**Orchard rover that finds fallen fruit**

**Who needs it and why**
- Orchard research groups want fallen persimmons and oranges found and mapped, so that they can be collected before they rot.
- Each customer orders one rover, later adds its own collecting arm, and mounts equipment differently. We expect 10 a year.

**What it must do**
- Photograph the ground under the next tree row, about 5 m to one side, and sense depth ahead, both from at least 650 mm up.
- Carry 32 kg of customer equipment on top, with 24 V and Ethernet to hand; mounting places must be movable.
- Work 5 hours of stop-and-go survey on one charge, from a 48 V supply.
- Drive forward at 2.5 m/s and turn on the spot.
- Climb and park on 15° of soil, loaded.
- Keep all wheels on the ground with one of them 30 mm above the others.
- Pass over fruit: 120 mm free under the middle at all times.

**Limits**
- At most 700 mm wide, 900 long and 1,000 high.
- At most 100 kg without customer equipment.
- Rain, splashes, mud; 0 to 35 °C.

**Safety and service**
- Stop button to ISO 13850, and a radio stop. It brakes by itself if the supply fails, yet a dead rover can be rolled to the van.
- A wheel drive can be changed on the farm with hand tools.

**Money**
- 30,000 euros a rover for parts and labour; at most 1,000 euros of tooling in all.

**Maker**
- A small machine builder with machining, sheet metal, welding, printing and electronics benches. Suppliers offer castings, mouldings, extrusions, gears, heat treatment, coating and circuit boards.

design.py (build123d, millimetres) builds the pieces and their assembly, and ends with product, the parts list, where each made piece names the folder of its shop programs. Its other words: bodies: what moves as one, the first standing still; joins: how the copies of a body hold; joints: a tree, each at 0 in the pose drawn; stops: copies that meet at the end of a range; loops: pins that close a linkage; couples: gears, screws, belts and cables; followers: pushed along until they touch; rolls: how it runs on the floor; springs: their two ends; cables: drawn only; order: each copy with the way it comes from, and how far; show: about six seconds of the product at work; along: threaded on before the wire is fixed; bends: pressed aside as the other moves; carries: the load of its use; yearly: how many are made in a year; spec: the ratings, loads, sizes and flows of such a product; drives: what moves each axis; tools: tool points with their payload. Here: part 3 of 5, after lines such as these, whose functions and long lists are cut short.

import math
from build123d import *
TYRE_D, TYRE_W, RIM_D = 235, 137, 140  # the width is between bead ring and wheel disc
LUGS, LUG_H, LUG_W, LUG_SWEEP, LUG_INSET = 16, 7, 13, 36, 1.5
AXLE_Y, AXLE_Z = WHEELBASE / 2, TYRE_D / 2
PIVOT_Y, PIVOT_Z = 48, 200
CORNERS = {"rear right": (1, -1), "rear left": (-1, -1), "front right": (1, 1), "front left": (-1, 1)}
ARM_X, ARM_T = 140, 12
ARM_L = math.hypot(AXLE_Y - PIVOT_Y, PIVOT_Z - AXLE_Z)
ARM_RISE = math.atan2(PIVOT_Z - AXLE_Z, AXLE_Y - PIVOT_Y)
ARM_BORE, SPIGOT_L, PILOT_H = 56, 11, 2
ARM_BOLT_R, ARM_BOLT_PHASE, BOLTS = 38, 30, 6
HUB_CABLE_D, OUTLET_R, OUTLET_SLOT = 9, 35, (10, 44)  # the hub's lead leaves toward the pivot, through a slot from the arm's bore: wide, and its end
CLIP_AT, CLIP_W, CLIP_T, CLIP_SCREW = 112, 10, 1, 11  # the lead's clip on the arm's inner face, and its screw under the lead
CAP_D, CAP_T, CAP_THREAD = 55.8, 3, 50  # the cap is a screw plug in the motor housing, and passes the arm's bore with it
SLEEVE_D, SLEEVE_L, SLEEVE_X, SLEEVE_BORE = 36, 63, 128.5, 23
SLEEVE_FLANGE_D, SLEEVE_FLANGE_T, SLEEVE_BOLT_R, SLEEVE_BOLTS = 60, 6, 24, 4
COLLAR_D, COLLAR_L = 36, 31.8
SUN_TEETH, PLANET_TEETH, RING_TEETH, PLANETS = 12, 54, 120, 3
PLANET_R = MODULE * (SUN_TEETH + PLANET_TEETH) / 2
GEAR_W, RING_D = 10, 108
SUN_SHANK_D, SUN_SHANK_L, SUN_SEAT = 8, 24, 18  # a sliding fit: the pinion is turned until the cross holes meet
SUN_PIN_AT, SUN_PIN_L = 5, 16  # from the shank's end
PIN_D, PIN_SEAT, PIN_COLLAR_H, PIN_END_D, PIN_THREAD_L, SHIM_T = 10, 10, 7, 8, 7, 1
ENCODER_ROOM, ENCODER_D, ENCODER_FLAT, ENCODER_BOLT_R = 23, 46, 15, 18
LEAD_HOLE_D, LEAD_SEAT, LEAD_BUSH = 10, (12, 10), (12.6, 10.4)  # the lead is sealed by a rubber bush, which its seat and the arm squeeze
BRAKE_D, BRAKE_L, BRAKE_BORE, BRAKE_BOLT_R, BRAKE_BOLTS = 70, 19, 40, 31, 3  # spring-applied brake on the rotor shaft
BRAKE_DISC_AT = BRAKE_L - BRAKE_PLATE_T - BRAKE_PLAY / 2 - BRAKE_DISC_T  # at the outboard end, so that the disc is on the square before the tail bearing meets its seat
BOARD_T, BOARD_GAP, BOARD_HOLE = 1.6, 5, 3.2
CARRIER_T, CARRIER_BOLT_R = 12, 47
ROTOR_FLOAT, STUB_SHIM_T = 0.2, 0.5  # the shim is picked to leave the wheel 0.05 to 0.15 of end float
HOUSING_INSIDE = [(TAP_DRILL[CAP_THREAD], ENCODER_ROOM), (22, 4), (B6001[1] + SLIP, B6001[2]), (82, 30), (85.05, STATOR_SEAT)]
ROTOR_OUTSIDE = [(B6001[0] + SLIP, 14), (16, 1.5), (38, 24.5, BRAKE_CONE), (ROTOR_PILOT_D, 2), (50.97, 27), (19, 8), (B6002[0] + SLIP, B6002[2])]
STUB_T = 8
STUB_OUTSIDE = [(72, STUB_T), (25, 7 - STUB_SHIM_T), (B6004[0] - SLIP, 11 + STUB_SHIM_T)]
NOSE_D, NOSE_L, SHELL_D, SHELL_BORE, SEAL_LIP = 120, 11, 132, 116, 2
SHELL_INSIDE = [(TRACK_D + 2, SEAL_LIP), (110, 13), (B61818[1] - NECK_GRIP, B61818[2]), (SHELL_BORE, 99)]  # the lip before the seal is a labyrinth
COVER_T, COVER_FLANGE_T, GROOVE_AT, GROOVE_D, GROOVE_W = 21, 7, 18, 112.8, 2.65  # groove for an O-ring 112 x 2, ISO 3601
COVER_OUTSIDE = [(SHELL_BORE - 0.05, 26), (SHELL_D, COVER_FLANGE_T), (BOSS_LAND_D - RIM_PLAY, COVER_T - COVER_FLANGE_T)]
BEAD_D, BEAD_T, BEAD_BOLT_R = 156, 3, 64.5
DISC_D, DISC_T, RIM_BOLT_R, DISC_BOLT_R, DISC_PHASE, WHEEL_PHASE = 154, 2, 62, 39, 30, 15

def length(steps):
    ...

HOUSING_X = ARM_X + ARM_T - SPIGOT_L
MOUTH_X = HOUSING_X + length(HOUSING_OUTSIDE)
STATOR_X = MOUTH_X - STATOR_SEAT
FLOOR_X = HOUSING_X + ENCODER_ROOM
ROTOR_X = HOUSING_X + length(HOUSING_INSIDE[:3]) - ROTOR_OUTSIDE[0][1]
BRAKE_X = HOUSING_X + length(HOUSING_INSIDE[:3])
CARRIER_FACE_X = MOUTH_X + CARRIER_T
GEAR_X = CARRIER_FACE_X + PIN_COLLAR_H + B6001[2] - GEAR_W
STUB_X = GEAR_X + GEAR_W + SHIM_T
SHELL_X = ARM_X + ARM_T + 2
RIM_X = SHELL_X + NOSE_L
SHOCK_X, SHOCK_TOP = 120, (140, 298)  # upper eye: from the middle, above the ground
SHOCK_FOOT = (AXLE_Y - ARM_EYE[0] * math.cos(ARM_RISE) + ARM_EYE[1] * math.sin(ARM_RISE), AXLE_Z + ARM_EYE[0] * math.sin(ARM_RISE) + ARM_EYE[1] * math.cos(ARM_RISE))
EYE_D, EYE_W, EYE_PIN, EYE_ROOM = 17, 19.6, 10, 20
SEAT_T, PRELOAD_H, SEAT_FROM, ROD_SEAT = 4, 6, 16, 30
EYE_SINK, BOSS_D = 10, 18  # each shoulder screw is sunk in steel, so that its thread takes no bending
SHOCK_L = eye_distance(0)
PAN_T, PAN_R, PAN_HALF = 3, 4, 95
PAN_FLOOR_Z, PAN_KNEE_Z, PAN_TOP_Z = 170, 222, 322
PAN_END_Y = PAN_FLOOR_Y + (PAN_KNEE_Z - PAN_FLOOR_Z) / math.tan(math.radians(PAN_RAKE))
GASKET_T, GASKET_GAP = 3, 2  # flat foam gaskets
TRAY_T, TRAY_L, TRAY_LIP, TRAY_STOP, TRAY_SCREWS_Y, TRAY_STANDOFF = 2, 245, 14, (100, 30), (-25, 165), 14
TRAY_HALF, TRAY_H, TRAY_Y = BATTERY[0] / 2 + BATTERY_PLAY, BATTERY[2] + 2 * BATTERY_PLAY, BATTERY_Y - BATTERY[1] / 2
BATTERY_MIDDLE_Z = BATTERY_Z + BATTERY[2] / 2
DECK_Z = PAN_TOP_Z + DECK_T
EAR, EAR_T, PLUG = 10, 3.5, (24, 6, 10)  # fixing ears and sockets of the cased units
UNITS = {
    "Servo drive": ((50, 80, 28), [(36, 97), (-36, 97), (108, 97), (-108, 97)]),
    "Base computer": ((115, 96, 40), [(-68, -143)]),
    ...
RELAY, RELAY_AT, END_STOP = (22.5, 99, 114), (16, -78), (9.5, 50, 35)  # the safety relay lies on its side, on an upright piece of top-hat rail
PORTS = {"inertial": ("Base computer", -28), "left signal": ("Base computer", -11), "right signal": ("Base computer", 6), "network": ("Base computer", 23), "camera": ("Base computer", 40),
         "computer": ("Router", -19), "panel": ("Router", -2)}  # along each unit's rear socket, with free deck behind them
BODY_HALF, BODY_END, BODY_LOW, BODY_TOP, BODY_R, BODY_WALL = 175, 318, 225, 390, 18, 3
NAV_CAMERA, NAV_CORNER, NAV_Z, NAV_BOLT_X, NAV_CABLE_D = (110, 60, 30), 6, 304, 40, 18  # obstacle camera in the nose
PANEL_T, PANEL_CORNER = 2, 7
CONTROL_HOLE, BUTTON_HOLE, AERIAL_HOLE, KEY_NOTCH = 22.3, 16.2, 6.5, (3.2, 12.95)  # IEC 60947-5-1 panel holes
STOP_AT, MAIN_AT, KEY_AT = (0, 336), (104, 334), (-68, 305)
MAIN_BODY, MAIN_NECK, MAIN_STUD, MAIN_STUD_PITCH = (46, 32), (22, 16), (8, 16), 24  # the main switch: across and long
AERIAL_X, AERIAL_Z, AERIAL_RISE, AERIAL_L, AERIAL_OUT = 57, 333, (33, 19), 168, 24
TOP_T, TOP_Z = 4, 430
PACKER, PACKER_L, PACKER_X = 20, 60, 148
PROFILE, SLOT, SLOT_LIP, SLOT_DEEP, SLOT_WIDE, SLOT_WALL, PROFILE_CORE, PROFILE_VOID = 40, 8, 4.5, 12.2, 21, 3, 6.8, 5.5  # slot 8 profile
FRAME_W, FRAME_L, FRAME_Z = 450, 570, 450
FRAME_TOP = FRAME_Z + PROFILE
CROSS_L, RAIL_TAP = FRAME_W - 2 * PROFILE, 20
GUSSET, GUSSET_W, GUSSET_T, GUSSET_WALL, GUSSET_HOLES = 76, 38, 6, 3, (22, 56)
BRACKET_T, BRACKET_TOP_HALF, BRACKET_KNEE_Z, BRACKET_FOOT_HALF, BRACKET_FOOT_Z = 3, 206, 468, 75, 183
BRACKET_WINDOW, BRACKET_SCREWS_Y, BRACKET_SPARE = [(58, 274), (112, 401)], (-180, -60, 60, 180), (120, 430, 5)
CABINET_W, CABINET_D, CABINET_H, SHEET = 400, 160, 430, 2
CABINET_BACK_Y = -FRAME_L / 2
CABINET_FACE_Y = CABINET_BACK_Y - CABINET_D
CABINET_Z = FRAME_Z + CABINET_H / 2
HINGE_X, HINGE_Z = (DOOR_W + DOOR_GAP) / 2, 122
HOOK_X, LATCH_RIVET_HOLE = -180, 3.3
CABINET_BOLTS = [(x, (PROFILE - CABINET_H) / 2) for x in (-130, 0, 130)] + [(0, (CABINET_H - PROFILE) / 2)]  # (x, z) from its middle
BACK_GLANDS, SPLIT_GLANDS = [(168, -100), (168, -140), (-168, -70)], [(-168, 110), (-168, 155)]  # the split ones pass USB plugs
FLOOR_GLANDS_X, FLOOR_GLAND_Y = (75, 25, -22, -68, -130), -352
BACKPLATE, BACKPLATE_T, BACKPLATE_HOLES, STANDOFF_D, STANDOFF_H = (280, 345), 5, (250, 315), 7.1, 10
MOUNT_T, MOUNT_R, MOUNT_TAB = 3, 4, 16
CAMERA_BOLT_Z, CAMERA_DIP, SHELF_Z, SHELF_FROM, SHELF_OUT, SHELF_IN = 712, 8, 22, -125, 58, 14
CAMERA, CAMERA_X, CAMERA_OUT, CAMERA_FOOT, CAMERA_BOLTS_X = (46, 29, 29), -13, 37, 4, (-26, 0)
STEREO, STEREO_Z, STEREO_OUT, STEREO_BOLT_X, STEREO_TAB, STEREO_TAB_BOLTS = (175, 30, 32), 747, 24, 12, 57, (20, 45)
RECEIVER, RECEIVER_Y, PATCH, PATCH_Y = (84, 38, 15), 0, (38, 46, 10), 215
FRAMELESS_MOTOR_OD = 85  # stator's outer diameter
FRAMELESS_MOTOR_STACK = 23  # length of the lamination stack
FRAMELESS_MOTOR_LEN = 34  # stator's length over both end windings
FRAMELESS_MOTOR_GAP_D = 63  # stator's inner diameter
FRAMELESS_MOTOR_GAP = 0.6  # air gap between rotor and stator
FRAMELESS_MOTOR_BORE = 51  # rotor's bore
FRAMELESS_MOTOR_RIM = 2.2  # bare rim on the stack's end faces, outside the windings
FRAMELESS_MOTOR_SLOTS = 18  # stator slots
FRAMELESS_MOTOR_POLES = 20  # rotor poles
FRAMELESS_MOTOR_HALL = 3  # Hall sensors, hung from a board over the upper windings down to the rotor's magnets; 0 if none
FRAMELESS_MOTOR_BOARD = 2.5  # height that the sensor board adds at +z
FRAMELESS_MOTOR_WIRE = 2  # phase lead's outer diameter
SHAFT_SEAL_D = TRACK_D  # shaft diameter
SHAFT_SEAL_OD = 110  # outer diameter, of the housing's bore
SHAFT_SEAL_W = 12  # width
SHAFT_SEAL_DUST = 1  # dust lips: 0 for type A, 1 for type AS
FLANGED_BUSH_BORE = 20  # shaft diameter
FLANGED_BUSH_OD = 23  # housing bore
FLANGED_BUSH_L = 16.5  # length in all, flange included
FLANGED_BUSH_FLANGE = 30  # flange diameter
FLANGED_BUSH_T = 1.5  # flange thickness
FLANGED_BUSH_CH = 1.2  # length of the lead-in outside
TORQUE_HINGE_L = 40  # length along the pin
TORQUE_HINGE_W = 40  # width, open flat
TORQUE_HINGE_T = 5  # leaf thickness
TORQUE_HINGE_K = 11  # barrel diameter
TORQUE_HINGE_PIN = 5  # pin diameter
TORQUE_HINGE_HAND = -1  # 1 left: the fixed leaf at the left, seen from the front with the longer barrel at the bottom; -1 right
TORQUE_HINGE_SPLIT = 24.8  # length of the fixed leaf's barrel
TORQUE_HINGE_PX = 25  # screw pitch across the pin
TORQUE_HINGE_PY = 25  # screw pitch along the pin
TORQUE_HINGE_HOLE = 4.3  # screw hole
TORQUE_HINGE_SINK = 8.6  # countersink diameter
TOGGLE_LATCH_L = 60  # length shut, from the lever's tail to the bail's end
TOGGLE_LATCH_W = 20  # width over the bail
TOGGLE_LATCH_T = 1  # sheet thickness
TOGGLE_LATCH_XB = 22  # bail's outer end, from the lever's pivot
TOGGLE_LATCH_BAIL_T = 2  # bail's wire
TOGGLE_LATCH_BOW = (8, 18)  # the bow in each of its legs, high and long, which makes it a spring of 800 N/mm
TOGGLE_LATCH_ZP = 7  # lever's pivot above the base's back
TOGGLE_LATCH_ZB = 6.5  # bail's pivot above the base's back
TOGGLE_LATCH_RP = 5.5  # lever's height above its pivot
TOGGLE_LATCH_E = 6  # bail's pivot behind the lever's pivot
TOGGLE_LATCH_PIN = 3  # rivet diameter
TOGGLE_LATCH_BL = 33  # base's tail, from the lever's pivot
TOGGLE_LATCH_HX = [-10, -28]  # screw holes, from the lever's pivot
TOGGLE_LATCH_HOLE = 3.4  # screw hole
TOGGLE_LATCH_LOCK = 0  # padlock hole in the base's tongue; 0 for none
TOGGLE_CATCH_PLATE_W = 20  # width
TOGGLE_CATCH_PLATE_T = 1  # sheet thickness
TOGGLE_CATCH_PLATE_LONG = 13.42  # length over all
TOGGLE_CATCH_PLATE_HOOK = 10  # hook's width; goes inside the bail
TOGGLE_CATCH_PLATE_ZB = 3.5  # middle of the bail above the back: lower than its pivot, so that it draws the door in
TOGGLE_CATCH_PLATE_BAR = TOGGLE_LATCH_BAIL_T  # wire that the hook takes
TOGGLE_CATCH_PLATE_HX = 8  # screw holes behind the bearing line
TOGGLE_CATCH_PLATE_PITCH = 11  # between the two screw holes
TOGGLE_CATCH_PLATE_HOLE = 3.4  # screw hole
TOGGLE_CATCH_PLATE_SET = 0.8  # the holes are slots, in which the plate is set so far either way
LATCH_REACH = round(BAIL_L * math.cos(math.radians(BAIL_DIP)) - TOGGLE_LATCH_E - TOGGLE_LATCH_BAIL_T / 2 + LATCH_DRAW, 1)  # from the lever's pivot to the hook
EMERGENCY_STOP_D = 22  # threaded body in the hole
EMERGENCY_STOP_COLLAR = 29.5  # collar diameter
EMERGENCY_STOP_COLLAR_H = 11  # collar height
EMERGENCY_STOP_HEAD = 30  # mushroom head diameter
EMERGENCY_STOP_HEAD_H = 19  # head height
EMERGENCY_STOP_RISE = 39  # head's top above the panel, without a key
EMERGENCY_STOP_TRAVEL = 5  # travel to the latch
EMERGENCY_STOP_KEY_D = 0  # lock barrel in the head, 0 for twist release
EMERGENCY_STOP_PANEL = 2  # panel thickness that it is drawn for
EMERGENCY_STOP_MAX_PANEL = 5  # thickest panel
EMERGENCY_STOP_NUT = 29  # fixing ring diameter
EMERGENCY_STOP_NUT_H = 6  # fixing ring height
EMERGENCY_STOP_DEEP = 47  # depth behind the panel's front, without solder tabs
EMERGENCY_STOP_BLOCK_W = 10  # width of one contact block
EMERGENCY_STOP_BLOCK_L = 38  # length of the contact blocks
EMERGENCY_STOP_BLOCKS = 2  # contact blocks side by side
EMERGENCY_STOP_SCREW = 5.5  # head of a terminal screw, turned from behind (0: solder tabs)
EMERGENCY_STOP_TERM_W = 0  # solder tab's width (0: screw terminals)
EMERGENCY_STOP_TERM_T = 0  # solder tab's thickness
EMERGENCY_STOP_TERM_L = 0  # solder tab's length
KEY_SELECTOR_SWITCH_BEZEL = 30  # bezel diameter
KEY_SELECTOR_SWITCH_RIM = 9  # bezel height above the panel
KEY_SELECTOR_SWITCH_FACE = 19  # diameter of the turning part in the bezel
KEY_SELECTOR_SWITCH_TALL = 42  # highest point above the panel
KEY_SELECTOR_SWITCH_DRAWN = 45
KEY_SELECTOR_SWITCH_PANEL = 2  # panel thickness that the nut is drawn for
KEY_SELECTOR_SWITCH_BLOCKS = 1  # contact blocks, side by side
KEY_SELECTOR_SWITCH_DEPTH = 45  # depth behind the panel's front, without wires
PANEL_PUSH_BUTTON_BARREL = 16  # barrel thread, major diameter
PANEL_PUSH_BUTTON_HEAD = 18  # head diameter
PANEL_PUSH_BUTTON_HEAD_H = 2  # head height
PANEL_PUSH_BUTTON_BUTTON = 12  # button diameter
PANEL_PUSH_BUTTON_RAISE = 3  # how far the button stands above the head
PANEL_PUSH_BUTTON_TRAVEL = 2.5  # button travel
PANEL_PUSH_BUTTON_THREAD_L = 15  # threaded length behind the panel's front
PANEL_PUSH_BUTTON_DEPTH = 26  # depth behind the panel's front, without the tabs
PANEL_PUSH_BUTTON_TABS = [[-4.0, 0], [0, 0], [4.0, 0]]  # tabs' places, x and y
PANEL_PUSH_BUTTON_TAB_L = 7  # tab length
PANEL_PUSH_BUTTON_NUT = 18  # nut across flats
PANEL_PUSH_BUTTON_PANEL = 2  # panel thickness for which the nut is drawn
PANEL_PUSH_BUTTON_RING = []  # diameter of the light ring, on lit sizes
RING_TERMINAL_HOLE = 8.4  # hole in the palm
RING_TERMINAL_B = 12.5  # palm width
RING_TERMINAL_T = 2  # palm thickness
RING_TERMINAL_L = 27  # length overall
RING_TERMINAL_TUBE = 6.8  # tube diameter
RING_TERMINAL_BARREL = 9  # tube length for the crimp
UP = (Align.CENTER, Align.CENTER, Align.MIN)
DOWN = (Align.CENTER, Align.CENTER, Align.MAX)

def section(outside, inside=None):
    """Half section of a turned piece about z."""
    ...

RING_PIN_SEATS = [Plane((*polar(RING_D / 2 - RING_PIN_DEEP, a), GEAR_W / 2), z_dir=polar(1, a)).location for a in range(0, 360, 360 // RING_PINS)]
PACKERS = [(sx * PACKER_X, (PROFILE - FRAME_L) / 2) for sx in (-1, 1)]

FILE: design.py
def make_main_switch():
    """The body lies behind the panel, and its keyed neck stands through it."""
    (d, deep), (neck, high) = MAIN_BODY, MAIN_NECK
    with BuildPart() as switch:
        with Locations((0, 0, -PANEL_T)):
            Cylinder(d / 2, deep, align=DOWN)
            fillet(switch.edges().group_by(Axis.Z)[0], 2)
            Cylinder(neck / 2, PANEL_T + high, align=UP)
            Box(KEY_NOTCH[0] - 0.2, KEY_NOTCH[1] - 0.2, 0.8 * PANEL_T, align=(Align.CENTER, Align.MIN, Align.MIN))
        with Locations((0, 0, -PANEL_T - deep)), GridLocations(0, MAIN_STUD_PITCH, 1, 2):
            Cylinder(MAIN_STUD[0] / 2, MAIN_STUD[1], align=DOWN)
    return switch.part


def make_main_bezel(d=44):
    """The ring nut that clamps the main switch in the panel."""
    neck, high = MAIN_NECK
    with BuildPart() as bezel:
        revolve(section([(d, high / 2), (d - 4, high / 2 - 0.5)], [(neck, high - 0.5)]), Axis.Z)
    return bezel.part


def make_ring_terminal():
    """The palm lies on z = 0, and the lead leaves along x."""
    start = RING_TERMINAL_L - RING_TERMINAL_B / 2 - RING_TERMINAL_BARREL
    with BuildPart() as lug:
        with BuildSketch():
            Circle(RING_TERMINAL_B / 2)
            Rectangle(start + 1, RING_TERMINAL_TUBE + 2, align=(Align.MIN, Align.CENTER))
            Circle(RING_TERMINAL_HOLE / 2, mode=Mode.SUBTRACT)
        extrude(amount=RING_TERMINAL_T)
        with Locations(Plane.YZ.offset(start)), Locations((0, RING_TERMINAL_TUBE / 2 + 0.1)):
            Cylinder(RING_TERMINAL_TUBE / 2, RING_TERMINAL_BARREL, align=UP)
    return lug.part


def make_main_knob(d=35, high=22):
    with BuildPart() as knob:
        Cylinder(d / 2, high, align=UP)
        fillet(knob.edges().group_by(Axis.Z)[-1], d / 4)
        Box(d / 5, d - 4, high + 3, align=UP)
    return knob.part


def make_aerial(thread=6.35, thread_l=10, d=11):
    """Rod aerial on its bulkhead socket, folded over along x."""
    with BuildPart() as aerial:
        Cylinder(thread / 2, thread_l, align=DOWN)
        Cylinder(d / 2, AERIAL_OUT + d / 2, align=UP)
        with Locations(Plane((0, 0, AERIAL_OUT), z_dir=(1, 0, 0))):
            Cone(d / 2 - 0.5, 3, AERIAL_L, align=UP)
    return aerial.part


# ---- Bought units, from their makers' data sheets

def make_frameless_motor_stack():
    with BuildPart() as stack:
        with Locations((0, 0, FRAMELESS_MOTOR_STACK / 2)):
            Cylinder(FRAMELESS_MOTOR_OD / 2, FRAMELESS_MOTOR_STACK)
            Cylinder(FRAMELESS_MOTOR_GAP_D / 2, FRAMELESS_MOTOR_STACK, mode=Mode.SUBTRACT)
        with Locations((0, 0, FRAMELESS_MOTOR_STACK / 2)):
            with PolarLocations(FRAMELESS_MOTOR_GAP_D / 2, FRAMELESS_MOTOR_SLOTS):
                Box(2.4, 1.2, FRAMELESS_MOTOR_STACK, mode=Mode.SUBTRACT)  # slot mouths between the teeth
    return stack.part


def make_frameless_motor_windings():
    tall = (FRAMELESS_MOTOR_LEN - FRAMELESS_MOTOR_STACK) / 2
    outer, inner = FRAMELESS_MOTOR_OD / 2 - FRAMELESS_MOTOR_RIM, FRAMELESS_MOTOR_GAP_D / 2 + 1.3
    with BuildPart() as windings:
        for z in (-tall / 2, FRAMELESS_MOTOR_STACK + tall / 2):
            with Locations((0, 0, z)):
                Cylinder(outer, tall)
                Cylinder(inner, tall, mode=Mode.SUBTRACT)
        ends = windings.edges().filter_by(GeomType.CIRCLE).group_by(Axis.Z)
        chamfer(ends[0] + ends[-1], tall * 0.3)
        for z in (-tall, FRAMELESS_MOTOR_STACK + tall):
            with Locations((0, 0, z)):
                with PolarLocations((outer + inner) / 2, FRAMELESS_MOTOR_SLOTS):
                    Box(outer - inner + 2, 0.5 + FRAMELESS_MOTOR_OD / 150, tall * 1.5, mode=Mode.SUBTRACT)  # between the coils
    return windings.part


def make_frameless_motor_rotor():
    outer = FRAMELESS_MOTOR_GAP_D / 2 - FRAMELESS_MOTOR_GAP
    with BuildPart() as rotor:
        with Locations((0, 0, FRAMELESS_MOTOR_STACK / 2)):
            Cylinder(outer, FRAMELESS_MOTOR_STACK + 4)  # the magnets stand 2 mm out at each end
            Cylinder(FRAMELESS_MOTOR_BORE / 2, FRAMELESS_MOTOR_STACK + 4, mode=Mode.SUBTRACT)
            with PolarLocations(outer, FRAMELESS_MOTOR_POLES):
                Box((outer - FRAMELESS_MOTOR_BORE / 2) * 1.1, 0.5, FRAMELESS_MOTOR_STACK + 4, mode=Mode.SUBTRACT)  # between the magnets
    return rotor.part

def make_frameless_motor_leads():
    top = (FRAMELESS_MOTOR_LEN + FRAMELESS_MOTOR_STACK) / 2
    mid = (FRAMELESS_MOTOR_OD / 2 - FRAMELESS_MOTOR_RIM + FRAMELESS_MOTOR_GAP_D / 2 + 1.3) / 2
    with BuildPart() as leads:
        for k in (-1, 0, 1):  # three phases; the first 15 mm of about 300
            with Locations(Location((0, 0, 0), (0, 0, 180 + (k + 0.5) * 360 / FRAMELESS_MOTOR_SLOTS)) * Location((mid, 0, top + 7.5))):
                Cylinder(FRAMELESS_MOTOR_WIRE / 2, 15)
        if FRAMELESS_MOTOR_HALL:
            with BuildPart(mode=Mode.ADD):
                with Locations((0, 0, top + 0.6)):
                    Cylinder(mid + 2, 1.2)
                    Cylinder(FRAMELESS_MOTOR_GAP_D / 2 + 0.4, 1.2, mode=Mode.SUBTRACT)
                    Box(FRAMELESS_MOTOR_OD, FRAMELESS_MOTOR_OD, 9, align=(Align.MAX, Align.CENTER, Align.CENTER), mode=Mode.SUBTRACT)
                for k in (-1, 0, 1):  # the sensors reach down beside the magnets' ends, 120 electrical degrees apart
                    with Locations(Location((0, 0, 0), (0, 0, k * 240 / FRAMELESS_MOTOR_POLES)) * Location((FRAMELESS_MOTOR_GAP_D / 2 + 0.65, 0, FRAMELESS_MOTOR_STACK + 0.2))):
                        Box(1, 2.8, top + 0.8 - FRAMELESS_MOTOR_STACK, align=(Align.CENTER, Align.CENTER, Align.MIN))
                for k in (-2, -1, 0, 1, 2):
                    with Locations((mid, k * 1.4, top + FRAMELESS_MOTOR_BOARD / 2)):
                        Box(1.2, 1.2, FRAMELESS_MOTOR_BOARD)  # pads of the five thin sensor leads
    return leads.part


def make_shaft_seal_seal():
    r, h, w = SHAFT_SEAL_D / 2, (SHAFT_SEAL_OD - SHAFT_SEAL_D) / 2, SHAFT_SEAL_W  # h is the room between shaft and housing
    ring = [(0.93, 0), (1, 0.1), (1, 0.9), (0.93, 1), (0.76, 1), (0.72, 0.95), (0.72, 0.28)]
    # the lip touches the shaft at 0.72 of the width: steep (45 deg) on the oil side, shallow (25 deg) on the air side
    lip = [(0.3, 0.28), (0.25, 0.42), (0.3, 0.56), (0.3, 0.76), (0.36, 0.8), (0.36, 0.88), (0.3, 0.95), (0.23, 0.95), (0, 0.72), (0.205, 0.28), (0.22, 0)]
    with BuildPart() as seal:
        with BuildSketch(Plane.XZ):
            with BuildLine():
                Polyline(*[(r + a * h, b * w) for a, b in ring], *[(r + a * w, b * w) for a, b in lip], close=True)
            make_face()
            with Locations((r + 0.34 * w, 0.66 * w)):
                Circle(0.07 * w)  # the garter spring, in its groove, a little to the air side of the edge
            if SHAFT_SEAL_DUST:
                with BuildLine():
                    Polyline(*[(r + a * w, b * w) for a, b in [(0.25, 0.02), (0.25, 0.2), (0, 0.1), (0, 0.04)]], close=True)
                make_face()
        revolve(axis=Axis.Z)
    return seal.part


def make_flanged_bush_bush():
    with BuildPart() as bush:
        with Locations((0, 0, FLANGED_BUSH_T - FLANGED_BUSH_L)):
            Cylinder(FLANGED_BUSH_OD / 2, FLANGED_BUSH_L, align=(Align.CENTER, Align.CENTER, Align.MIN))
        chamfer(bush.edges().filter_by(GeomType.CIRCLE).sort_by(Axis.Z)[0], FLANGED_BUSH_CH, FLANGED_BUSH_CH * math.tan(math.radians(30)), reference=bush.faces().filter_by(GeomType.CYLINDER)[0])
        Cylinder(FLANGED_BUSH_FLANGE / 2, FLANGED_BUSH_T, align=(Align.CENTER, Align.CENTER, Align.MIN))
        Cylinder(FLANGED_BUSH_BORE / 2, 3 * FLANGED_BUSH_L, mode=Mode.SUBTRACT)
        rims = bush.edges().filter_by(GeomType.CIRCLE)
        chamfer(rims.group_by(Axis.Z)[-1].sort_by(SortBy.RADIUS)[0], 0.3 * FLANGED_BUSH_T)
        fillet(rims.group_by(Axis.Z)[-1].sort_by(SortBy.RADIUS)[-1], 0.2 * FLANGED_BUSH_T)
    return bush.part


def torque_hinge_helper(side, low, high):
    """A leaf whose barrel reaches from low to high along the pin."""
    inner = TORQUE_HINGE_K / 2 + 0.3
    with BuildPart() as leaf:
        with Locations((side * (TORQUE_HINGE_W / 2 + inner) / 2, 0, TORQUE_HINGE_T / 2)):
            Box(TORQUE_HINGE_W / 2 - inner, TORQUE_HINGE_L, TORQUE_HINGE_T)
        fillet(leaf.edges().filter_by(Axis.Z).sort_by(lambda e: side * e.center().X)[-2:], 3)
        chamfer(leaf.faces().sort_by(Axis.Z)[-1].edges().sort_by(lambda e: side * e.center().X)[1:], 0.6)
        with Locations((side * (inner + 0.1) / 2, (low + high) / 2, TORQUE_HINGE_T / 2)):
            Box(inner + 0.1, high - low, TORQUE_HINGE_T)
        with Locations(Location((0, (low + high) / 2, TORQUE_HINGE_K / 2), (90, 0, 0))):
            Cylinder(TORQUE_HINGE_K / 2, high - low)
            Cylinder(TORQUE_HINGE_PIN / 2 + 0.02, high - low, mode=Mode.SUBTRACT)
        with Locations((side * TORQUE_HINGE_PX / 2, -TORQUE_HINGE_PY / 2, TORQUE_HINGE_T), (side * TORQUE_HINGE_PX / 2, TORQUE_HINGE_PY / 2, TORQUE_HINGE_T)):
            CounterSinkHole(TORQUE_HINGE_HOLE / 2, TORQUE_HINGE_SINK / 2, counter_sink_angle=90)
    return leaf.part


def make_torque_hinge_fixed_leaf():
    return torque_hinge_helper(-TORQUE_HINGE_HAND, -TORQUE_HINGE_L / 2, TORQUE_HINGE_SPLIT - TORQUE_HINGE_L / 2)


def make_torque_hinge_moving_leaf():
    return torque_hinge_helper(TORQUE_HINGE_HAND, TORQUE_HINGE_SPLIT - TORQUE_HINGE_L / 2 + 0.2, TORQUE_HINGE_L / 2)


def make_torque_hinge_pin():
    with BuildPart() as pin:
        with Locations(Location((0, 0, TORQUE_HINGE_K / 2), (90, 0, 0))):
            Cylinder(TORQUE_HINGE_PIN / 2, TORQUE_HINGE_L - 1)  # held in the fixed leaf; the moving one rubs on it
    return pin.part


def make_toggle_latch_base():
    lever = TOGGLE_LATCH_W - 2 * TOGGLE_LATCH_BAIL_T - 2  # width over the lever
    wide = lever - 2 * TOGGLE_LATCH_T - 0.3
    ear = TOGGLE_LATCH_RP - TOGGLE_LATCH_T - 0.3
    with BuildPart() as base:
        with Locations(((ear - TOGGLE_LATCH_BL) / 2, 0, TOGGLE_LATCH_T / 2)):
            Box(TOGGLE_LATCH_BL + ear, wide, TOGGLE_LATCH_T)
        fillet(base.edges().filter_by(Axis.Z).group_by(Axis.X)[0], wide / 3)
        with BuildSketch(Plane.XZ):  # two ears, bent up, carry the pivot
            with Locations((0, TOGGLE_LATCH_ZP)):
                Circle(ear)
            with Locations((0, TOGGLE_LATCH_ZP / 2)):
                Rectangle(2 * ear, TOGGLE_LATCH_ZP)
        extrude(amount=wide / 2, both=True)
        with Locations((0, 0, TOGGLE_LATCH_T + 50)):
            Box(3 * ear, wide - 2 * TOGGLE_LATCH_T, 100, mode=Mode.SUBTRACT)
        with Locations(*[(x, 0, TOGGLE_LATCH_T) for x in TOGGLE_LATCH_HX]):
            Hole(TOGGLE_LATCH_HOLE / 2)
        with Locations(Location((0, 0, TOGGLE_LATCH_ZP), (90, 0, 0))):
            Cylinder(TOGGLE_LATCH_PIN / 2, lever + 1.4)  # the rivet
        for side in (-1, 1):
            with Locations(Location((0, side * (lever / 2 + 0.4), TOGGLE_LATCH_ZP), (90, 0, 0))):
                Cylinder(TOGGLE_LATCH_PIN * 0.8, 0.6)
        if TOGGLE_LATCH_LOCK:  # the tongue stands through the lever
            with BuildSketch(Plane.XZ):
                with Locations((sum(TOGGLE_LATCH_HX) / 2, TOGGLE_LATCH_ZP + TOGGLE_LATCH_RP + TOGGLE_LATCH_LOCK / 2 + 1)):
                    Circle(TOGGLE_LATCH_LOCK / 2 + 2)
                with Locations((sum(TOGGLE_LATCH_HX) / 2, (TOGGLE_LATCH_ZP + TOGGLE_LATCH_RP + TOGGLE_LATCH_LOCK / 2 + 1) / 2)):
                    Rectangle(TOGGLE_LATCH_LOCK + 4, TOGGLE_LATCH_ZP + TOGGLE_LATCH_RP + TOGGLE_LATCH_LOCK / 2 + 1)
                with Locations((sum(TOGGLE_LATCH_HX) / 2, TOGGLE_LATCH_ZP + TOGGLE_LATCH_RP + TOGGLE_LATCH_LOCK / 2 + 1)):
                    Circle(TOGGLE_LATCH_LOCK / 2, mode=Mode.SUBTRACT)
            extrude(amount=TOGGLE_LATCH_T / 2, both=True)
    return base.part


def make_toggle_latch_lever():
    wire = TOGGLE_LATCH_BAIL_T
    wide = TOGGLE_LATCH_W - 2 * wire - 2
    top = TOGGLE_LATCH_ZP + TOGGLE_LATCH_RP
    tail = TOGGLE_LATCH_XB - TOGGLE_LATCH_L
    with BuildPart() as lever:
        with BuildSketch(Plane.XZ):  # the flanges, deep at the pivots
            with Locations((0, TOGGLE_LATCH_ZP)):
                Circle(TOGGLE_LATCH_RP)
            with Locations((-TOGGLE_LATCH_E, TOGGLE_LATCH_ZB)):
                Circle(wire / 2 + TOGGLE_LATCH_T)
            with Locations((0.72 * tail, top - TOGGLE_LATCH_T)):
                Circle(TOGGLE_LATCH_T)
            make_hull()
        extrude(amount=wide / 2, both=True)
        with Locations((tail / 2, 0, top - TOGGLE_LATCH_T - 50)):
            Box(4 * TOGGLE_LATCH_L, wide - 2 * TOGGLE_LATCH_T, 100, mode=Mode.SUBTRACT)
        with Locations((50, 0, top)):
            Box(100, wide - 2 * TOGGLE_LATCH_T, 4 * TOGGLE_LATCH_T, mode=Mode.SUBTRACT)
        with BuildSketch(Plane.XZ):  # the finger tab, bent up a little
            Polygon((0.7 * tail, top - TOGGLE_LATCH_T), (0.85 * tail, top - TOGGLE_LATCH_T), (tail, top + TOGGLE_LATCH_T), (tail, top + 2 * TOGGLE_LATCH_T), (0.85 * tail, top), (0.7 * tail, top), align=None)
        extrude(amount=wide / 2, both=True)
        fillet(lever.edges().filter_by(Axis.Z).group_by(Axis.X)[0], wide / 7)
        with Locations(Location((0, 0, TOGGLE_LATCH_ZP), (90, 0, 0))):
            Cylinder(TOGGLE_LATCH_PIN / 2 + 0.05, 2 * wide, mode=Mode.SUBTRACT)
        with Locations(Location((-TOGGLE_LATCH_E, 0, TOGGLE_LATCH_ZB), (90, 0, 0))):
            Cylinder(wire / 2 + 0.05, 2 * wide, mode=Mode.SUBTRACT)
        if TOGGLE_LATCH_LOCK:  # slot for the padlock's tongue
            near = sum(TOGGLE_LATCH_HX) / 2 + TOGGLE_LATCH_LOCK / 2 + 3.5
            far = -math.hypot(sum(TOGGLE_LATCH_HX) / 2, TOGGLE_LATCH_RP + TOGGLE_LATCH_LOCK / 2 + 1) - TOGGLE_LATCH_LOCK / 2 - 2.5
            with Locations(((near + far) / 2, 0, top)):
                Box(near - far, TOGGLE_LATCH_T + 1, 4 * TOGGLE_LATCH_T, mode=Mode.SUBTRACT)
    return lever.part


def make_toggle_latch_bail():
    wire = TOGGLE_LATCH_BAIL_T
    y = (TOGGLE_LATCH_W - TOGGLE_LATCH_BAIL_T) / 2
    back, end, z = -TOGGLE_LATCH_E - wire / 2, TOGGLE_LATCH_XB - wire / 2, TOGGLE_LATCH_ZB
    (high, long), middle, joint = TOGGLE_LATCH_BOW, (TOGGLE_LATCH_XB - TOGGLE_LATCH_E) / 2 - wire, end - 2 * wire
    with BuildPart() as bail:
        with BuildLine() as path:
            for side in (-y, y):
                FilletPolyline((back, side, z), (middle - long / 2, side, z), (middle, side, z + high), (middle + long / 2, side, z), (joint, side, z), radius=2 * wire)
            FilletPolyline((joint, -y, z), (end, -y, z), (end, y, z), (joint, y, z), radius=1.3 * wire)
        with BuildSketch(Plane((back, -y, z), x_dir=(0, 1, 0), z_dir=(1, 0, 0))):
            Circle(wire / 2)
        sweep(path=path.wire())
        for side in (-1, 1):  # the ends turn in, through the lever's flanges
            with Locations(Location((-TOGGLE_LATCH_E, side * (TOGGLE_LATCH_W / 2 - wire - 1 - TOGGLE_LATCH_T + y) / 2, TOGGLE_LATCH_ZB), (90, 0, 0))):
                Cylinder(wire / 2, y - (TOGGLE_LATCH_W / 2 - wire - 1 - TOGGLE_LATCH_T))
    return bail.part


def make_toggle_catch_plate_plate():
    rear = TOGGLE_CATCH_PLATE_LONG - TOGGLE_CATCH_PLATE_T
    top, curl = TOGGLE_CATCH_PLATE_ZB, TOGGLE_CATCH_PLATE_BAR / 2 + 0.5  # where the hook starts to curl over the bail, and its radius
    with BuildPart() as plate:
        with Locations(((rear + 0.2) / 2, 0, TOGGLE_CATCH_PLATE_T / 2)):
            Box(rear - 0.2, TOGGLE_CATCH_PLATE_W, TOGGLE_CATCH_PLATE_T)
        fillet(plate.edges().filter_by(Axis.Z), 1.5 * TOGGLE_CATCH_PLATE_T)
        with BuildSketch(Plane.XZ):  # the hook, bent up from the plate
            with Locations((-TOGGLE_CATCH_PLATE_T / 2, top / 2 + TOGGLE_CATCH_PLATE_T / 2)):
                Rectangle(TOGGLE_CATCH_PLATE_T, top - TOGGLE_CATCH_PLATE_T)
            with Locations((0, TOGGLE_CATCH_PLATE_T)):
                Circle(TOGGLE_CATCH_PLATE_T)
            with Locations((curl, top)):
                Circle(curl + TOGGLE_CATCH_PLATE_T)
                Circle(curl, mode=Mode.SUBTRACT)
                Rectangle(3 * curl, 6 * curl, align=(Align.MIN, Align.CENTER), mode=Mode.SUBTRACT)
                Rectangle(curl, 3 * curl, align=Align.MAX, mode=Mode.SUBTRACT)
            with Locations((TOGGLE_CATCH_PLATE_T, TOGGLE_CATCH_PLATE_T / 2)):
                Rectangle(2 * TOGGLE_CATCH_PLATE_T, TOGGLE_CATCH_PLATE_T)
        extrude(amount=TOGGLE_CATCH_PLATE_HOOK / 2, both=True)
        with BuildSketch(), Locations((TOGGLE_CATCH_PLATE_HX, 0)), GridLocations(0, TOGGLE_CATCH_PLATE_PITCH, 1, 2):
            SlotCenterToCenter(2 * TOGGLE_CATCH_PLATE_SET, TOGGLE_CATCH_PLATE_HOLE)
        extrude(amount=TOGGLE_CATCH_PLATE_T, mode=Mode.SUBTRACT)
    return plate.part


def make_emergency_stop_body():
    with BuildPart() as body:
        Cylinder(EMERGENCY_STOP_COLLAR / 2, EMERGENCY_STOP_COLLAR_H, align=(Align.CENTER, Align.CENTER, Align.MIN))
        fillet(body.edges().group_by(Axis.Z)[-1], 1.2)
        Cylinder(EMERGENCY_STOP_D / 2, EMERGENCY_STOP_MAX_PANEL + EMERGENCY_STOP_NUT_H + 2, rotation=(180, 0, 0), align=(Align.CENTER, Align.CENTER, Align.MIN))
        with Locations((0, 0, EMERGENCY_STOP_COLLAR_H)):
            Cylinder(0.41 * EMERGENCY_STOP_D + 0.15, 2 * EMERGENCY_STOP_TRAVEL + 2, mode=Mode.SUBTRACT)  # the head's stem slides here
    return body.part


def make_emergency_stop_head():
    with BuildPart() as head:
        with Locations((0, 0, EMERGENCY_STOP_RISE - EMERGENCY_STOP_HEAD_H / 2)):
            Cylinder(EMERGENCY_STOP_HEAD / 2, EMERGENCY_STOP_HEAD_H)
        fillet(head.edges().group_by(Axis.Z)[-1], 0.5 * EMERGENCY_STOP_HEAD_H)
        fillet(head.edges().group_by(Axis.Z)[0], 1.5)
        with Locations((0, 0, EMERGENCY_STOP_COLLAR_H - 0.8)):
            Cylinder(0.41 * EMERGENCY_STOP_D, EMERGENCY_STOP_RISE - EMERGENCY_STOP_COLLAR_H - 2, align=(Align.CENTER, Align.CENTER, Align.MIN))
        if EMERGENCY_STOP_KEY_D:
            with Locations((0, 0, EMERGENCY_STOP_RISE - 1)):
                Cylinder(EMERGENCY_STOP_KEY_D / 2, 5, align=(Align.CENTER, Align.CENTER, Align.MIN))
            with Locations((0, 0, EMERGENCY_STOP_RISE + 4)):
                Box(2, 0.55 * EMERGENCY_STOP_KEY_D, 6, mode=Mode.SUBTRACT)  # keyway
        else:
            with BuildSketch(Plane.XY.offset(EMERGENCY_STOP_RISE)):  # arrows that show the way to turn
                for a in (0, 120, 240):
                    SlotArc(CenterArc((0, 0), 0.19 * EMERGENCY_STOP_HEAD, a, 60), 0.035 * EMERGENCY_STOP_HEAD)
                    with Locations(Location((0.19 * EMERGENCY_STOP_HEAD * math.cos(math.radians(a)), 0.19 * EMERGENCY_STOP_HEAD * math.sin(math.radians(a)), 0), (0, 0, a + 30))):
                        RegularPolygon(0.07 * EMERGENCY_STOP_HEAD, 3)
            extrude(amount=-0.7, mode=Mode.SUBTRACT)
    return head.part


def make_emergency_stop_nut():
    with BuildPart() as nut:
        with Locations((0, 0, -EMERGENCY_STOP_PANEL - EMERGENCY_STOP_NUT_H / 2)):
            Cylinder(EMERGENCY_STOP_NUT / 2, EMERGENCY_STOP_NUT_H)
            with PolarLocations(EMERGENCY_STOP_NUT / 2, 12):
                Cylinder(0.05 * EMERGENCY_STOP_NUT, EMERGENCY_STOP_NUT_H, mode=Mode.SUBTRACT)
            Cylinder(EMERGENCY_STOP_D / 2, EMERGENCY_STOP_NUT_H, mode=Mode.SUBTRACT)
    return nut.part


def make_emergency_stop_contacts():
    top = -EMERGENCY_STOP_MAX_PANEL - EMERGENCY_STOP_NUT_H - 2
    with BuildPart() as contacts:
        with Locations((0, 0, top - 3)):
            Box(EMERGENCY_STOP_COLLAR, EMERGENCY_STOP_COLLAR, 6)  # coupling on the body's end
        fillet(contacts.edges().filter_by(Axis.Z), 2)
        with Locations((0, 0, (top - 6 - EMERGENCY_STOP_DEEP) / 2)):
            with GridLocations(EMERGENCY_STOP_BLOCK_W, 0, EMERGENCY_STOP_BLOCKS, 1):
                Box(EMERGENCY_STOP_BLOCK_W - 0.3, EMERGENCY_STOP_BLOCK_L, EMERGENCY_STOP_DEEP + top - 6)
        if EMERGENCY_STOP_SCREW:
            with GridLocations(EMERGENCY_STOP_BLOCK_W, EMERGENCY_STOP_BLOCK_L, EMERGENCY_STOP_BLOCKS, 2):
                with Locations((0, 0, 8 - EMERGENCY_STOP_DEEP)):
                    Box(4.5, 12, 4.5, mode=Mode.SUBTRACT)  # the wire goes in at the block's end
            with GridLocations(EMERGENCY_STOP_BLOCK_W, EMERGENCY_STOP_BLOCK_L - 10, EMERGENCY_STOP_BLOCKS, 2):
                with Locations((0, 0, -EMERGENCY_STOP_DEEP)):
                    Cylinder(EMERGENCY_STOP_SCREW / 2 + 0.5, 6, mode=Mode.SUBTRACT)
                with Locations((0, 0, 2.2 - EMERGENCY_STOP_DEEP)):
                    Cylinder(EMERGENCY_STOP_SCREW / 2, 2.4)  # terminal screw, sunk
                with Locations((0, 0, 1 - EMERGENCY_STOP_DEEP)):
                    Box(EMERGENCY_STOP_SCREW, 1, 1.6, mode=Mode.SUBTRACT)
        else:
            with Locations((0, 0, -EMERGENCY_STOP_DEEP - EMERGENCY_STOP_TERM_L / 2)):
                with GridLocations(EMERGENCY_STOP_BLOCK_W, EMERGENCY_STOP_BLOCK_L - 1.6 * EMERGENCY_STOP_TERM_W, EMERGENCY_STOP_BLOCKS, 2):
                    Box(EMERGENCY_STOP_TERM_W, EMERGENCY_STOP_TERM_T, EMERGENCY_STOP_TERM_L)
    return contacts.part


def make_key_selector_switch_head():
    with BuildPart() as head:
        with Locations((0, 0, KEY_SELECTOR_SWITCH_RIM / 2)):
            Cylinder(KEY_SELECTOR_SWITCH_BEZEL / 2, KEY_SELECTOR_SWITCH_RIM)
        chamfer(head.edges().group_by(Axis.Z)[-1], 1.5)
        with Locations((0, 0, -8)):
            Cylinder(11, 16)  # M22 barrel through the panel
        with Locations((0, 11.5, -0.4 * KEY_SELECTOR_SWITCH_PANEL)):
            Box(3, 2.4, 0.8 * KEY_SELECTOR_SWITCH_PANEL)  # lug that sits in the hole's notch
        with Locations((0, 0, KEY_SELECTOR_SWITCH_RIM / 2 + 1)):
            Cylinder(KEY_SELECTOR_SWITCH_FACE / 2 + 0.15, KEY_SELECTOR_SWITCH_RIM - 2, mode=Mode.SUBTRACT)  # pocket for the turning part
        with Locations((0, 0, -9)):
            Cylinder(8, 14, mode=Mode.SUBTRACT)
    return head.part


def make_key_selector_switch_nut():
    with BuildPart() as nut:
        with Locations((0, 0, -KEY_SELECTOR_SWITCH_PANEL - 2.5)):
            Cylinder(14.3, 5)
            Cylinder(11, 5, mode=Mode.SUBTRACT)
            with PolarLocations(14.6, 12):
                Cylinder(1.2, 5, mode=Mode.SUBTRACT)  # grips for the ring spanner
    return nut.part


def make_key_selector_switch_lock():
    with BuildPart() as lock:
        with Locations((0, 0, KEY_SELECTOR_SWITCH_RIM / 2 + 1.75)):
            Cylinder(KEY_SELECTOR_SWITCH_FACE / 2, KEY_SELECTOR_SWITCH_RIM - 0.5)
        chamfer(lock.edges().group_by(Axis.Z)[-1], 0.6)
        with Locations((0, 0, (KEY_SELECTOR_SWITCH_RIM + KEY_SELECTOR_SWITCH_TALL) / 2 - 6)):
            Box(2, 8, KEY_SELECTOR_SWITCH_TALL - KEY_SELECTOR_SWITCH_RIM - 12)  # the key's blade
        with BuildSketch(Plane.YZ):
            with Locations((0, KEY_SELECTOR_SWITCH_TALL - 10)):
                RectangleRounded(24, 20, 7)
            with Locations((0, KEY_SELECTOR_SWITCH_TALL - 5)):
                Circle(2.5, mode=Mode.SUBTRACT)  # for a key ring
        extrude(amount=1, both=True)
    return lock.part.rotate(Axis.Z, KEY_SELECTOR_SWITCH_DRAWN)


def make_key_selector_switch_contacts():
    deep = KEY_SELECTOR_SWITCH_DEPTH - 20
    with BuildPart() as block:
        with Locations((0, 0, -16)):
            Box(30, 34, 8)  # carrier, pushed onto the barrel
        with Locations((0, 0, -14)):
            Cylinder(10.96, 4, mode=Mode.SUBTRACT)
        with Locations((0, 0, -20 - deep / 2)):
            with GridLocations(20, 1, KEY_SELECTOR_SWITCH_BLOCKS, 1):
                Box(9.8, 40, deep)
        with Locations((0, 0, -KEY_SELECTOR_SWITCH_DEPTH)):
            with GridLocations(20, 30, KEY_SELECTOR_SWITCH_BLOCKS, 2):
                Cylinder(3.3, 8, mode=Mode.SUBTRACT)
        with Locations((0, 0, -KEY_SELECTOR_SWITCH_DEPTH + 3)):
            with GridLocations(20, 30, KEY_SELECTOR_SWITCH_BLOCKS, 2):
                Cylinder(2.9, 2)  # terminal screws
                with Locations((0, 0, -1)):
                    Box(5, 0.8, 1.2, mode=Mode.SUBTRACT)
        with Locations((0, 0, -KEY_SELECTOR_SWITCH_DEPTH + 8)):
            with GridLocations(20, 40, KEY_SELECTOR_SWITCH_BLOCKS, 2):
                Box(5, 8, 4, mode=Mode.SUBTRACT)  # wire entries
    return block.part


def make_panel_push_button_body():
    with BuildPart() as body:
        with Locations((0, 0, PANEL_PUSH_BUTTON_HEAD_H / 2)):
            Cylinder(PANEL_PUSH_BUTTON_HEAD / 2, PANEL_PUSH_BUTTON_HEAD_H)
        chamfer(body.edges().sort_by(Axis.Z)[-1], 0.8)
        with Locations((0, 0, -PANEL_PUSH_BUTTON_THREAD_L / 2)):
            Cylinder(PANEL_PUSH_BUTTON_BARREL / 2, PANEL_PUSH_BUTTON_THREAD_L)
        with Locations((0, 0, -PANEL_PUSH_BUTTON_DEPTH / 2)):
            Cylinder(PANEL_PUSH_BUTTON_BARREL / 2 - 1, PANEL_PUSH_BUTTON_DEPTH)  # plastic switch block
        with Locations(*[(x, y, -PANEL_PUSH_BUTTON_DEPTH - PANEL_PUSH_BUTTON_TAB_L / 2) for x, y in PANEL_PUSH_BUTTON_TABS]):
            Box(0.5, 2.2 if PANEL_PUSH_BUTTON_BARREL < 14 else 2.8, PANEL_PUSH_BUTTON_TAB_L)
        with Locations(*[Location((x, y, -PANEL_PUSH_BUTTON_DEPTH - PANEL_PUSH_BUTTON_TAB_L + 2), (0, 90, 0)) for x, y in PANEL_PUSH_BUTTON_TABS]):
            Cylinder(0.6, 1, mode=Mode.SUBTRACT)
        for ring in PANEL_PUSH_BUTTON_RING:  # light ring round the button
            with Locations((0, 0, PANEL_PUSH_BUTTON_HEAD_H)):
                Cylinder(ring / 2, 0.5, mode=Mode.SUBTRACT)
        with Locations((0, 0, PANEL_PUSH_BUTTON_HEAD_H - 2.6 - PANEL_PUSH_BUTTON_TRAVEL)):
            Cylinder(PANEL_PUSH_BUTTON_BUTTON / 2 + 0.1, 9, align=(Align.CENTER, Align.CENTER, Align.MIN), mode=Mode.SUBTRACT)
    return body.part


def make_panel_push_button_button():
    with BuildPart() as button:
        with Locations((0, 0, PANEL_PUSH_BUTTON_HEAD_H - 2.5)):
            Cylinder(PANEL_PUSH_BUTTON_BUTTON / 2, 2.5 + PANEL_PUSH_BUTTON_RAISE, align=(Align.CENTER, Align.CENTER, Align.MIN))
        fillet(button.edges().sort_by(Axis.Z)[-1], 0.25)
    return button.part


def make_panel_push_button_nut():
    with BuildPart() as nut:
        with BuildSketch(Plane.XY.offset(-PANEL_PUSH_BUTTON_PANEL)):
            RegularPolygon(PANEL_PUSH_BUTTON_NUT / 2, 6, major_radius=False)
            Circle(PANEL_PUSH_BUTTON_BARREL / 2 + 0.04, mode=Mode.SUBTRACT)
        extrude(amount=-3)
    return nut.part


# ---- Where each copy lies

FLIP, ABOUT = Rot(180, 0, 0), Rot(0, 0, 180)
SIDES = (1, -1)


def frame(origin, x_dir, z_dir):
    return Plane(origin, x_dir=x_dir, z_dir=z_dir).location


def circle(radius, count, phase=0):
    return [Rot(0, 0, phase + 360 * k / count) * Pos(radius, 0, 0) for k in range(count)]


def at(base, points, z=0, turn=Pos()):
    return [base * Pos(x, y, z) * turn for x, y in points]


def toward_pivot(sy):
    return 0, -sy * math.cos(ARM_RISE), math.sin(ARM_RISE)


HUBS = {c: frame((0, sy * AXLE_Y, AXLE_Z), toward_pivot(sy), (sx, 0, 0)) for c, (sx, sy) in CORNERS.items()}  # z outward along the axle
ARMS = {c: frame((sx * (ARM_X + ARM_T / 2), sy * AXLE_Y, AXLE_Z), toward_pivot(sy), (-sy, 0, 0)) for c, (sx, sy) in CORNERS.items()}
SHOCKS = {c: frame((sx * SHOCK_X, sy * SHOCK_TOP[0], SHOCK_TOP[1]), (1, 0, 0), (0, sy * (SHOCK_FOOT[0] - SHOCK_TOP[0]), SHOCK_FOOT[1] - SHOCK_TOP[1])) for c, (sx, sy) in CORNERS.items()}
CLIPS = {c: ARMS[c] * frame((CLIP_AT, 0, sx * sy * (ARM_T / 2 + CLIP_T + HUB_CABLE_D / 2)), (0, -1, 0), (sx * sy, 0, 0)) for c, (sx, sy) in CORNERS.items()}


def on_hubs(x, places=(Pos(),), turn=Pos()):
    return [hub * Pos(0, 0, x) * place * turn for hub in HUBS.values() for place in places]


def on_sides(x, spot, turn=Pos()):
    """At one spot (y, z) of each corner, with z outward."""
    return [frame((sx * x, sy * spot[0], spot[1]), (0, 0, -1), (sx, 0, 0)) * turn for sx, sy in CORNERS.values()]


PIVOT, SPUN = Pos(ARM_L, 0, 0), Rot(0, 0, WHEEL_PHASE)
PLANET_PINS = circle(PLANET_R, PLANETS)
REAR_FACE = frame((0, -BODY_END - GASKET_GAP - PANEL_T, 0), (1, 0, 0), (0, -1, 0))  # the control panel's outside
CABINET = Pos(0, CABINET_BACK_Y, CABINET_Z)
BACK_INSIDE, DOOR_FACE = (frame((0, y, CABINET_Z), (1, 0, 0), (0, -1, 0)) for y in (CABINET_BACK_Y - SHEET, CABINET_FACE_Y))
PLATE_FACE = BACK_INSIDE * Pos(0, 0, STANDOFF_H - SHEET + BACKPLATE_T)
DECK, POST_Y, RAIL_Z, TOP_RAIL_Z = Pos(0, 0, DECK_Z), (FRAME_L - PROFILE) / 2, FRAME_Z + PROFILE / 2, FRAME_Z + CABINET_H - PROFILE / 2
CAMERA_MOUNT = Pos(0, POST_Y - PROFILE / 2, CAMERA_BOLT_Z) * Rot(0, CAMERA_DIP, 0)
CAMERA_EYE = CAMERA_MOUNT * Pos(CAMERA_X, -CAMERA_OUT, SHELF_Z + CAMERA_FOOT + CAMERA[2] / 2)
STEREO_MOUNT = Pos(0, FRAME_L / 2, STEREO_Z)
RECEIVER_MOUNT = frame((0, RECEIVER_Y, TOP_RAIL_Z - PROFILE / 2), (0, 1, 0), (0, 0, -1))
NAV_MOUNT = frame((0, PAN_END_Y, NAV_Z), (1, 0, 0), (0, 1, 0))
RELAY_RAIL = frame((*RELAY_AT, DECK_Z), (0, 0, 1), (1, 0, 0))
RESISTOR_SEAT = Pos(0, 0, PAN_FLOOR_Z + PAN_T)
SWITCH_STUDS = [REAR_FACE * Pos(MAIN_AT[0], MAIN_AT[1] + side * MAIN_STUD_PITCH / 2, -PANEL_T - MAIN_BODY[1]) * ABOUT * FLIP for side in SIDES]  # their lugs point to the left
GUSSETS = [*[frame((sx * CROSS_L / 2, sy * (POST_Y - PROFILE / 2), RAIL_Z), (-sx, 0, 0), (0, -sy, 0)) for sx, sy in CORNERS.values()],
           *[frame((sx * PROFILE / 2, POST_Y, FRAME_TOP), (sx, 0, 0), (0, 0, 1)) for sx in SIDES],
           frame((0, POST_Y - PROFILE / 2, TOP_RAIL_Z - PROFILE / 2), (0, -1, 0), (0, 0, -1))]

# Screws into the profiles: on the profile's face, x along its slot
SLOTS = {
    "Gusset screw": (GUSSET_T, [gusset * place for gusset in GUSSETS for s in GUSSET_HOLES for place in (Pos(s, 0, 0), Pos(0, 0, s) * Rot(0, 90, 0))]),
    "Cabinet screw": (SHEET, at(BACK_INSIDE, CABINET_BOLTS[:-1], -SHEET)),
    "Bracket screw": (BRACKET_T, [frame((sx * FRAME_W / 2, y, RAIL_Z), (0, 1, 0), (sx, 0, 0)) for sx in SIDES for y in BRACKET_SCREWS_Y]),
    "Packer screw": (PACKER + TOP_T, at(Pos(), PACKERS, FRAME_Z, FLIP)),
    "Mount screw": (MOUNT_T, [frame((0, POST_Y - PROFILE / 2, CAMERA_BOLT_Z), (0, 0, -1), (0, -1, 0)), *[frame((0, FRAME_L / 2, STEREO_Z - z), (0, 0, -1), (0, 1, 0)) for z in STEREO_TAB_BOLTS],
                              *at(RECEIVER_MOUNT, [(side * (RECEIVER[0] / 2 + EAR), 0) for side in SIDES])]),
}
FLOOR_GLANDS = at(Pos(), [(x, FLOOR_GLAND_Y) for x in FLOOR_GLANDS_X], FRAME_Z, FLIP)
WALL_GLANDS = at(BACK_INSIDE, BACK_GLANDS, -SHEET, FLIP)
USB_GLANDS = at(BACK_INSIDE, SPLIT_GLANDS, -SHEET, FLIP)
HATCH_FACE = frame((0, PAN_END_Y, 0), (-1, 0, 0), (0, 1, 0))

TRAY_POSTS = [frame((sx * TRAY_HALF, y, BATTERY_MIDDLE_Z), (0, 1, 0), (sx, 0, 0)) for sx in SIDES for y in TRAY_SCREWS_Y]
LEAD_PLUGS = {name: frame((ux + x, uy - along / 2, DECK_Z + high / 2), (1, 0, 0), (0, -1, 0)) for name, (unit, x) in PORTS.items() for (_, along, high), [(ux, uy)] in [UNITS[unit]]}
HINGES = at(DOOR_FACE, [(HINGE_X, side * HINGE_Z) for side in SIDES])
LATCHES = at(DOOR_FACE, [(HOOK_X + LATCH_REACH, side * HINGE_Z) for side in SIDES], 0, ABOUT)
AERIALS = [REAR_FACE * Pos(AERIAL_X, AERIAL_Z) * Rot(0, 0, AERIAL_RISE[0]), REAR_FACE * Pos(-AERIAL_X, AERIAL_Z) * Rot(0, 0, 180 - AERIAL_RISE[1])]
LOOSE_PLUGS = {"Socket cap": frame((-78, -345, 238), (1, 0, 0), (0, -1, 0)), "Spare power plug": frame((236, -19, 375), (0, 1, 0), (0, 0, -1)), "Spare data plug": frame((238, 14, 366), (1, 0, 0), (0, -0.5, -1)),
               "Service plug": frame((170, -305, TOP_Z + 4.5), (1, 0, 0), (0, 1, 0))}

PLACES = {
    # one corner after the other
    "Swing arm": list(ARMS.values()),
    "Arm cap": on_hubs(HOUSING_X - CAP_T),
    "Cap O-ring": on_hubs(HOUSING_X + GROOVE_W / 2),
    "Arm bolt": on_hubs(ARM_X, circle(ARM_BOLT_R, BOLTS, ARM_BOLT_PHASE), FLIP),
    "Pivot sleeve": on_hubs(SLEEVE_X, [PIVOT]),
    "Sleeve screw": on_hubs(ARM_X + ARM_T + SLEEVE_FLANGE_T, [PIVOT * p for p in circle(SLEEVE_BOLT_R, SLEEVE_BOLTS, 45)]),
    "Pivot bush": on_hubs(SLEEVE_X, [PIVOT * FLIP, PIVOT * Pos(0, 0, SLEEVE_L)]),
    "Pivot collar": on_sides(PAN_HALF, (PIVOT_Y, PIVOT_Z)) + on_sides(FRAME_W / 2 - COLLAR_L, (PIVOT_Y, PIVOT_Z)),
    "Cable clip": list(CLIPS.values()),
    "Clip screw": [clip * Pos(CLIP_SCREW, HUB_CABLE_D / 2, 0) * Rot(90, 0, 0) for clip in CLIPS.values()],
    "Shock boss": on_sides(SHOCK_X + EYE_ROOM / 2, SHOCK_FOOT),
    "Boss nut": on_sides(ARM_X + ARM_T, SHOCK_FOOT),
    "Lower shock screw": on_sides(SHOCK_X + EYE_ROOM / 2 + EYE_SINK, SHOCK_FOOT, FLIP),
    "Upper shock screw": on_sides(SHOCK_X - EYE_ROOM / 2 - EYE_SINK, SHOCK_TOP),
    "Damper body": list(SHOCKS.values()),
    "Damper rod": list(SHOCKS.values()),
    "Preload ring": [shock * Pos(0, 0, SEAT_FROM) for shock in SHOCKS.values()],
    **{name: [shock * Pos(0, 0, SEAT_FROM + PRELOAD_H) for c, shock in SHOCKS.items() if end in c] for name, end in (("Coil spring", "rear"), ("Front coil spring", "front"))},
    "Bumper": [shock * Pos(0, 0, SHOCK_L - ROD_SEAT) * FLIP for shock in SHOCKS.values()],
    "Motor housing": on_hubs(HOUSING_X, [ABOUT]),
    "Lead bush": on_hubs(ARM_X + ARM_T + LEAD_SEAT[1] - LEAD_BUSH[1], [Pos(OUTLET_R, 0, 0)]),
    "Seal track": on_hubs(HOUSING_X + SPIGOT_L),
    "Brake body": on_hubs(BRAKE_X, [ABOUT]),
    "Brake disc": on_hubs(BRAKE_X + BRAKE_DISC_AT),
    "Brake screw": on_hubs(BRAKE_X + BRAKE_L, circle(BRAKE_BOLT_R, BRAKE_BOLTS, 180)),
    **dict.fromkeys(("Stator stack", "Stator windings", "Hall board and leads", "Rotor magnets"), on_hubs(STATOR_X + FRAMELESS_MOTOR_STACK, [ABOUT], FLIP)),
    "Rotor shaft": on_hubs(ROTOR_X),
    "Encoder magnet": on_hubs(ROTOR_X),
    "Sun pinion": on_hubs(ROTOR_X + length(ROTOR_OUTSIDE) - SUN_SEAT),
    "Sun pin": on_hubs(ROTOR_X + length(ROTOR_OUTSIDE) - SUN_SEAT + SUN_PIN_AT, [Pos(-SUN_PIN_L / 2, 0, 0)], Rot(0, 90, 0)),
    **dict.fromkeys(("Tail bearing inner ring", "Tail bearing outer ring"), on_hubs(HOUSING_X + length(HOUSING_INSIDE[:2]))),
    **dict.fromkeys(("Sun bearing inner ring", "Sun bearing outer ring"), on_hubs(ROTOR_X + length(ROTOR_OUTSIDE[:-1]))),
    **dict.fromkeys(("Planet bearing inner ring", "Planet bearing outer ring"), on_hubs(CARRIER_FACE_X + PIN_COLLAR_H, PLANET_PINS)),
    **dict.fromkeys(("Neck bearing inner ring", "Neck bearing outer ring"), on_hubs(SHELL_X + length(SHELL_INSIDE[:2]))),
    **dict.fromkeys(("Stub bearing inner ring", "Stub bearing outer ring"), on_hubs(STUB_X + length(STUB_OUTSIDE[:2]) + STUB_SHIM_T)),
    "Stub shim": on_hubs(STUB_X + length(STUB_OUTSIDE[:2])),
    "Encoder board": on_hubs(FLOOR_X - BOARD_GAP - BOARD_T, [ABOUT]),
    "Encoder spacer": on_hubs(FLOOR_X, circle(ENCODER_BOLT_R, 2, 90), FLIP),
    "Encoder screw": on_hubs(FLOOR_X - BOARD_GAP - BOARD_T, circle(ENCODER_BOLT_R, 2, 90), FLIP),
    "Planet carrier": on_hubs(MOUTH_X - PILOT_H),
    "Carrier screw": on_hubs(CARRIER_FACE_X, circle(CARRIER_BOLT_R, BOLTS, 30)),
    "Planet pin": on_hubs(CARRIER_FACE_X - PIN_SEAT, PLANET_PINS),
    "Planet gear": on_hubs(GEAR_X, PLANET_PINS, Rot(0, 0, 180 / PLANET_TEETH)),
    "Planet shim": on_hubs(GEAR_X + GEAR_W, PLANET_PINS),
    "Stub disc": on_hubs(STUB_X),
    "Pin nut": on_hubs(STUB_X + STUB_T, PLANET_PINS),
    "Hub shell": on_hubs(SHELL_X, [SPUN]),
    "Hub seal": on_hubs(SHELL_X + SEAL_LIP),
    "Hub cover": on_hubs(GEAR_X, [SPUN]),
    "Ring gear": on_hubs(GEAR_X, [SPUN]),
    "Ring pin": on_hubs(GEAR_X, [SPUN * seat for seat in RING_PIN_SEATS]),
    "Cover O-ring": on_hubs(GEAR_X + GROOVE_AT + GROOVE_W / 2),
    "Hub screw": on_hubs(GEAR_X + length(COVER_OUTSIDE[:2]), circle(RIM_BOLT_R, BOLTS, WHEEL_PHASE)),
    "Bead ring": on_hubs(RIM_X - BEAD_T, [SPUN]),
    "Bead screw": on_hubs(RIM_X - BEAD_T, circle(BEAD_BOLT_R, BOLTS, WHEEL_PHASE), FLIP),
    **dict.fromkeys(("Tyre", "Tyre insert"), [frame((sx * (RIM_X + TYRE_W / 2), sy * AXLE_Y, AXLE_Z), (0, 0, -1), (1, 0, 0)) * Rot(0, 0, 180 / LUGS * 0.75) for sx, sy in CORNERS.values()]),
    "Wheel rim": on_hubs(RIM_X, [SPUN]),
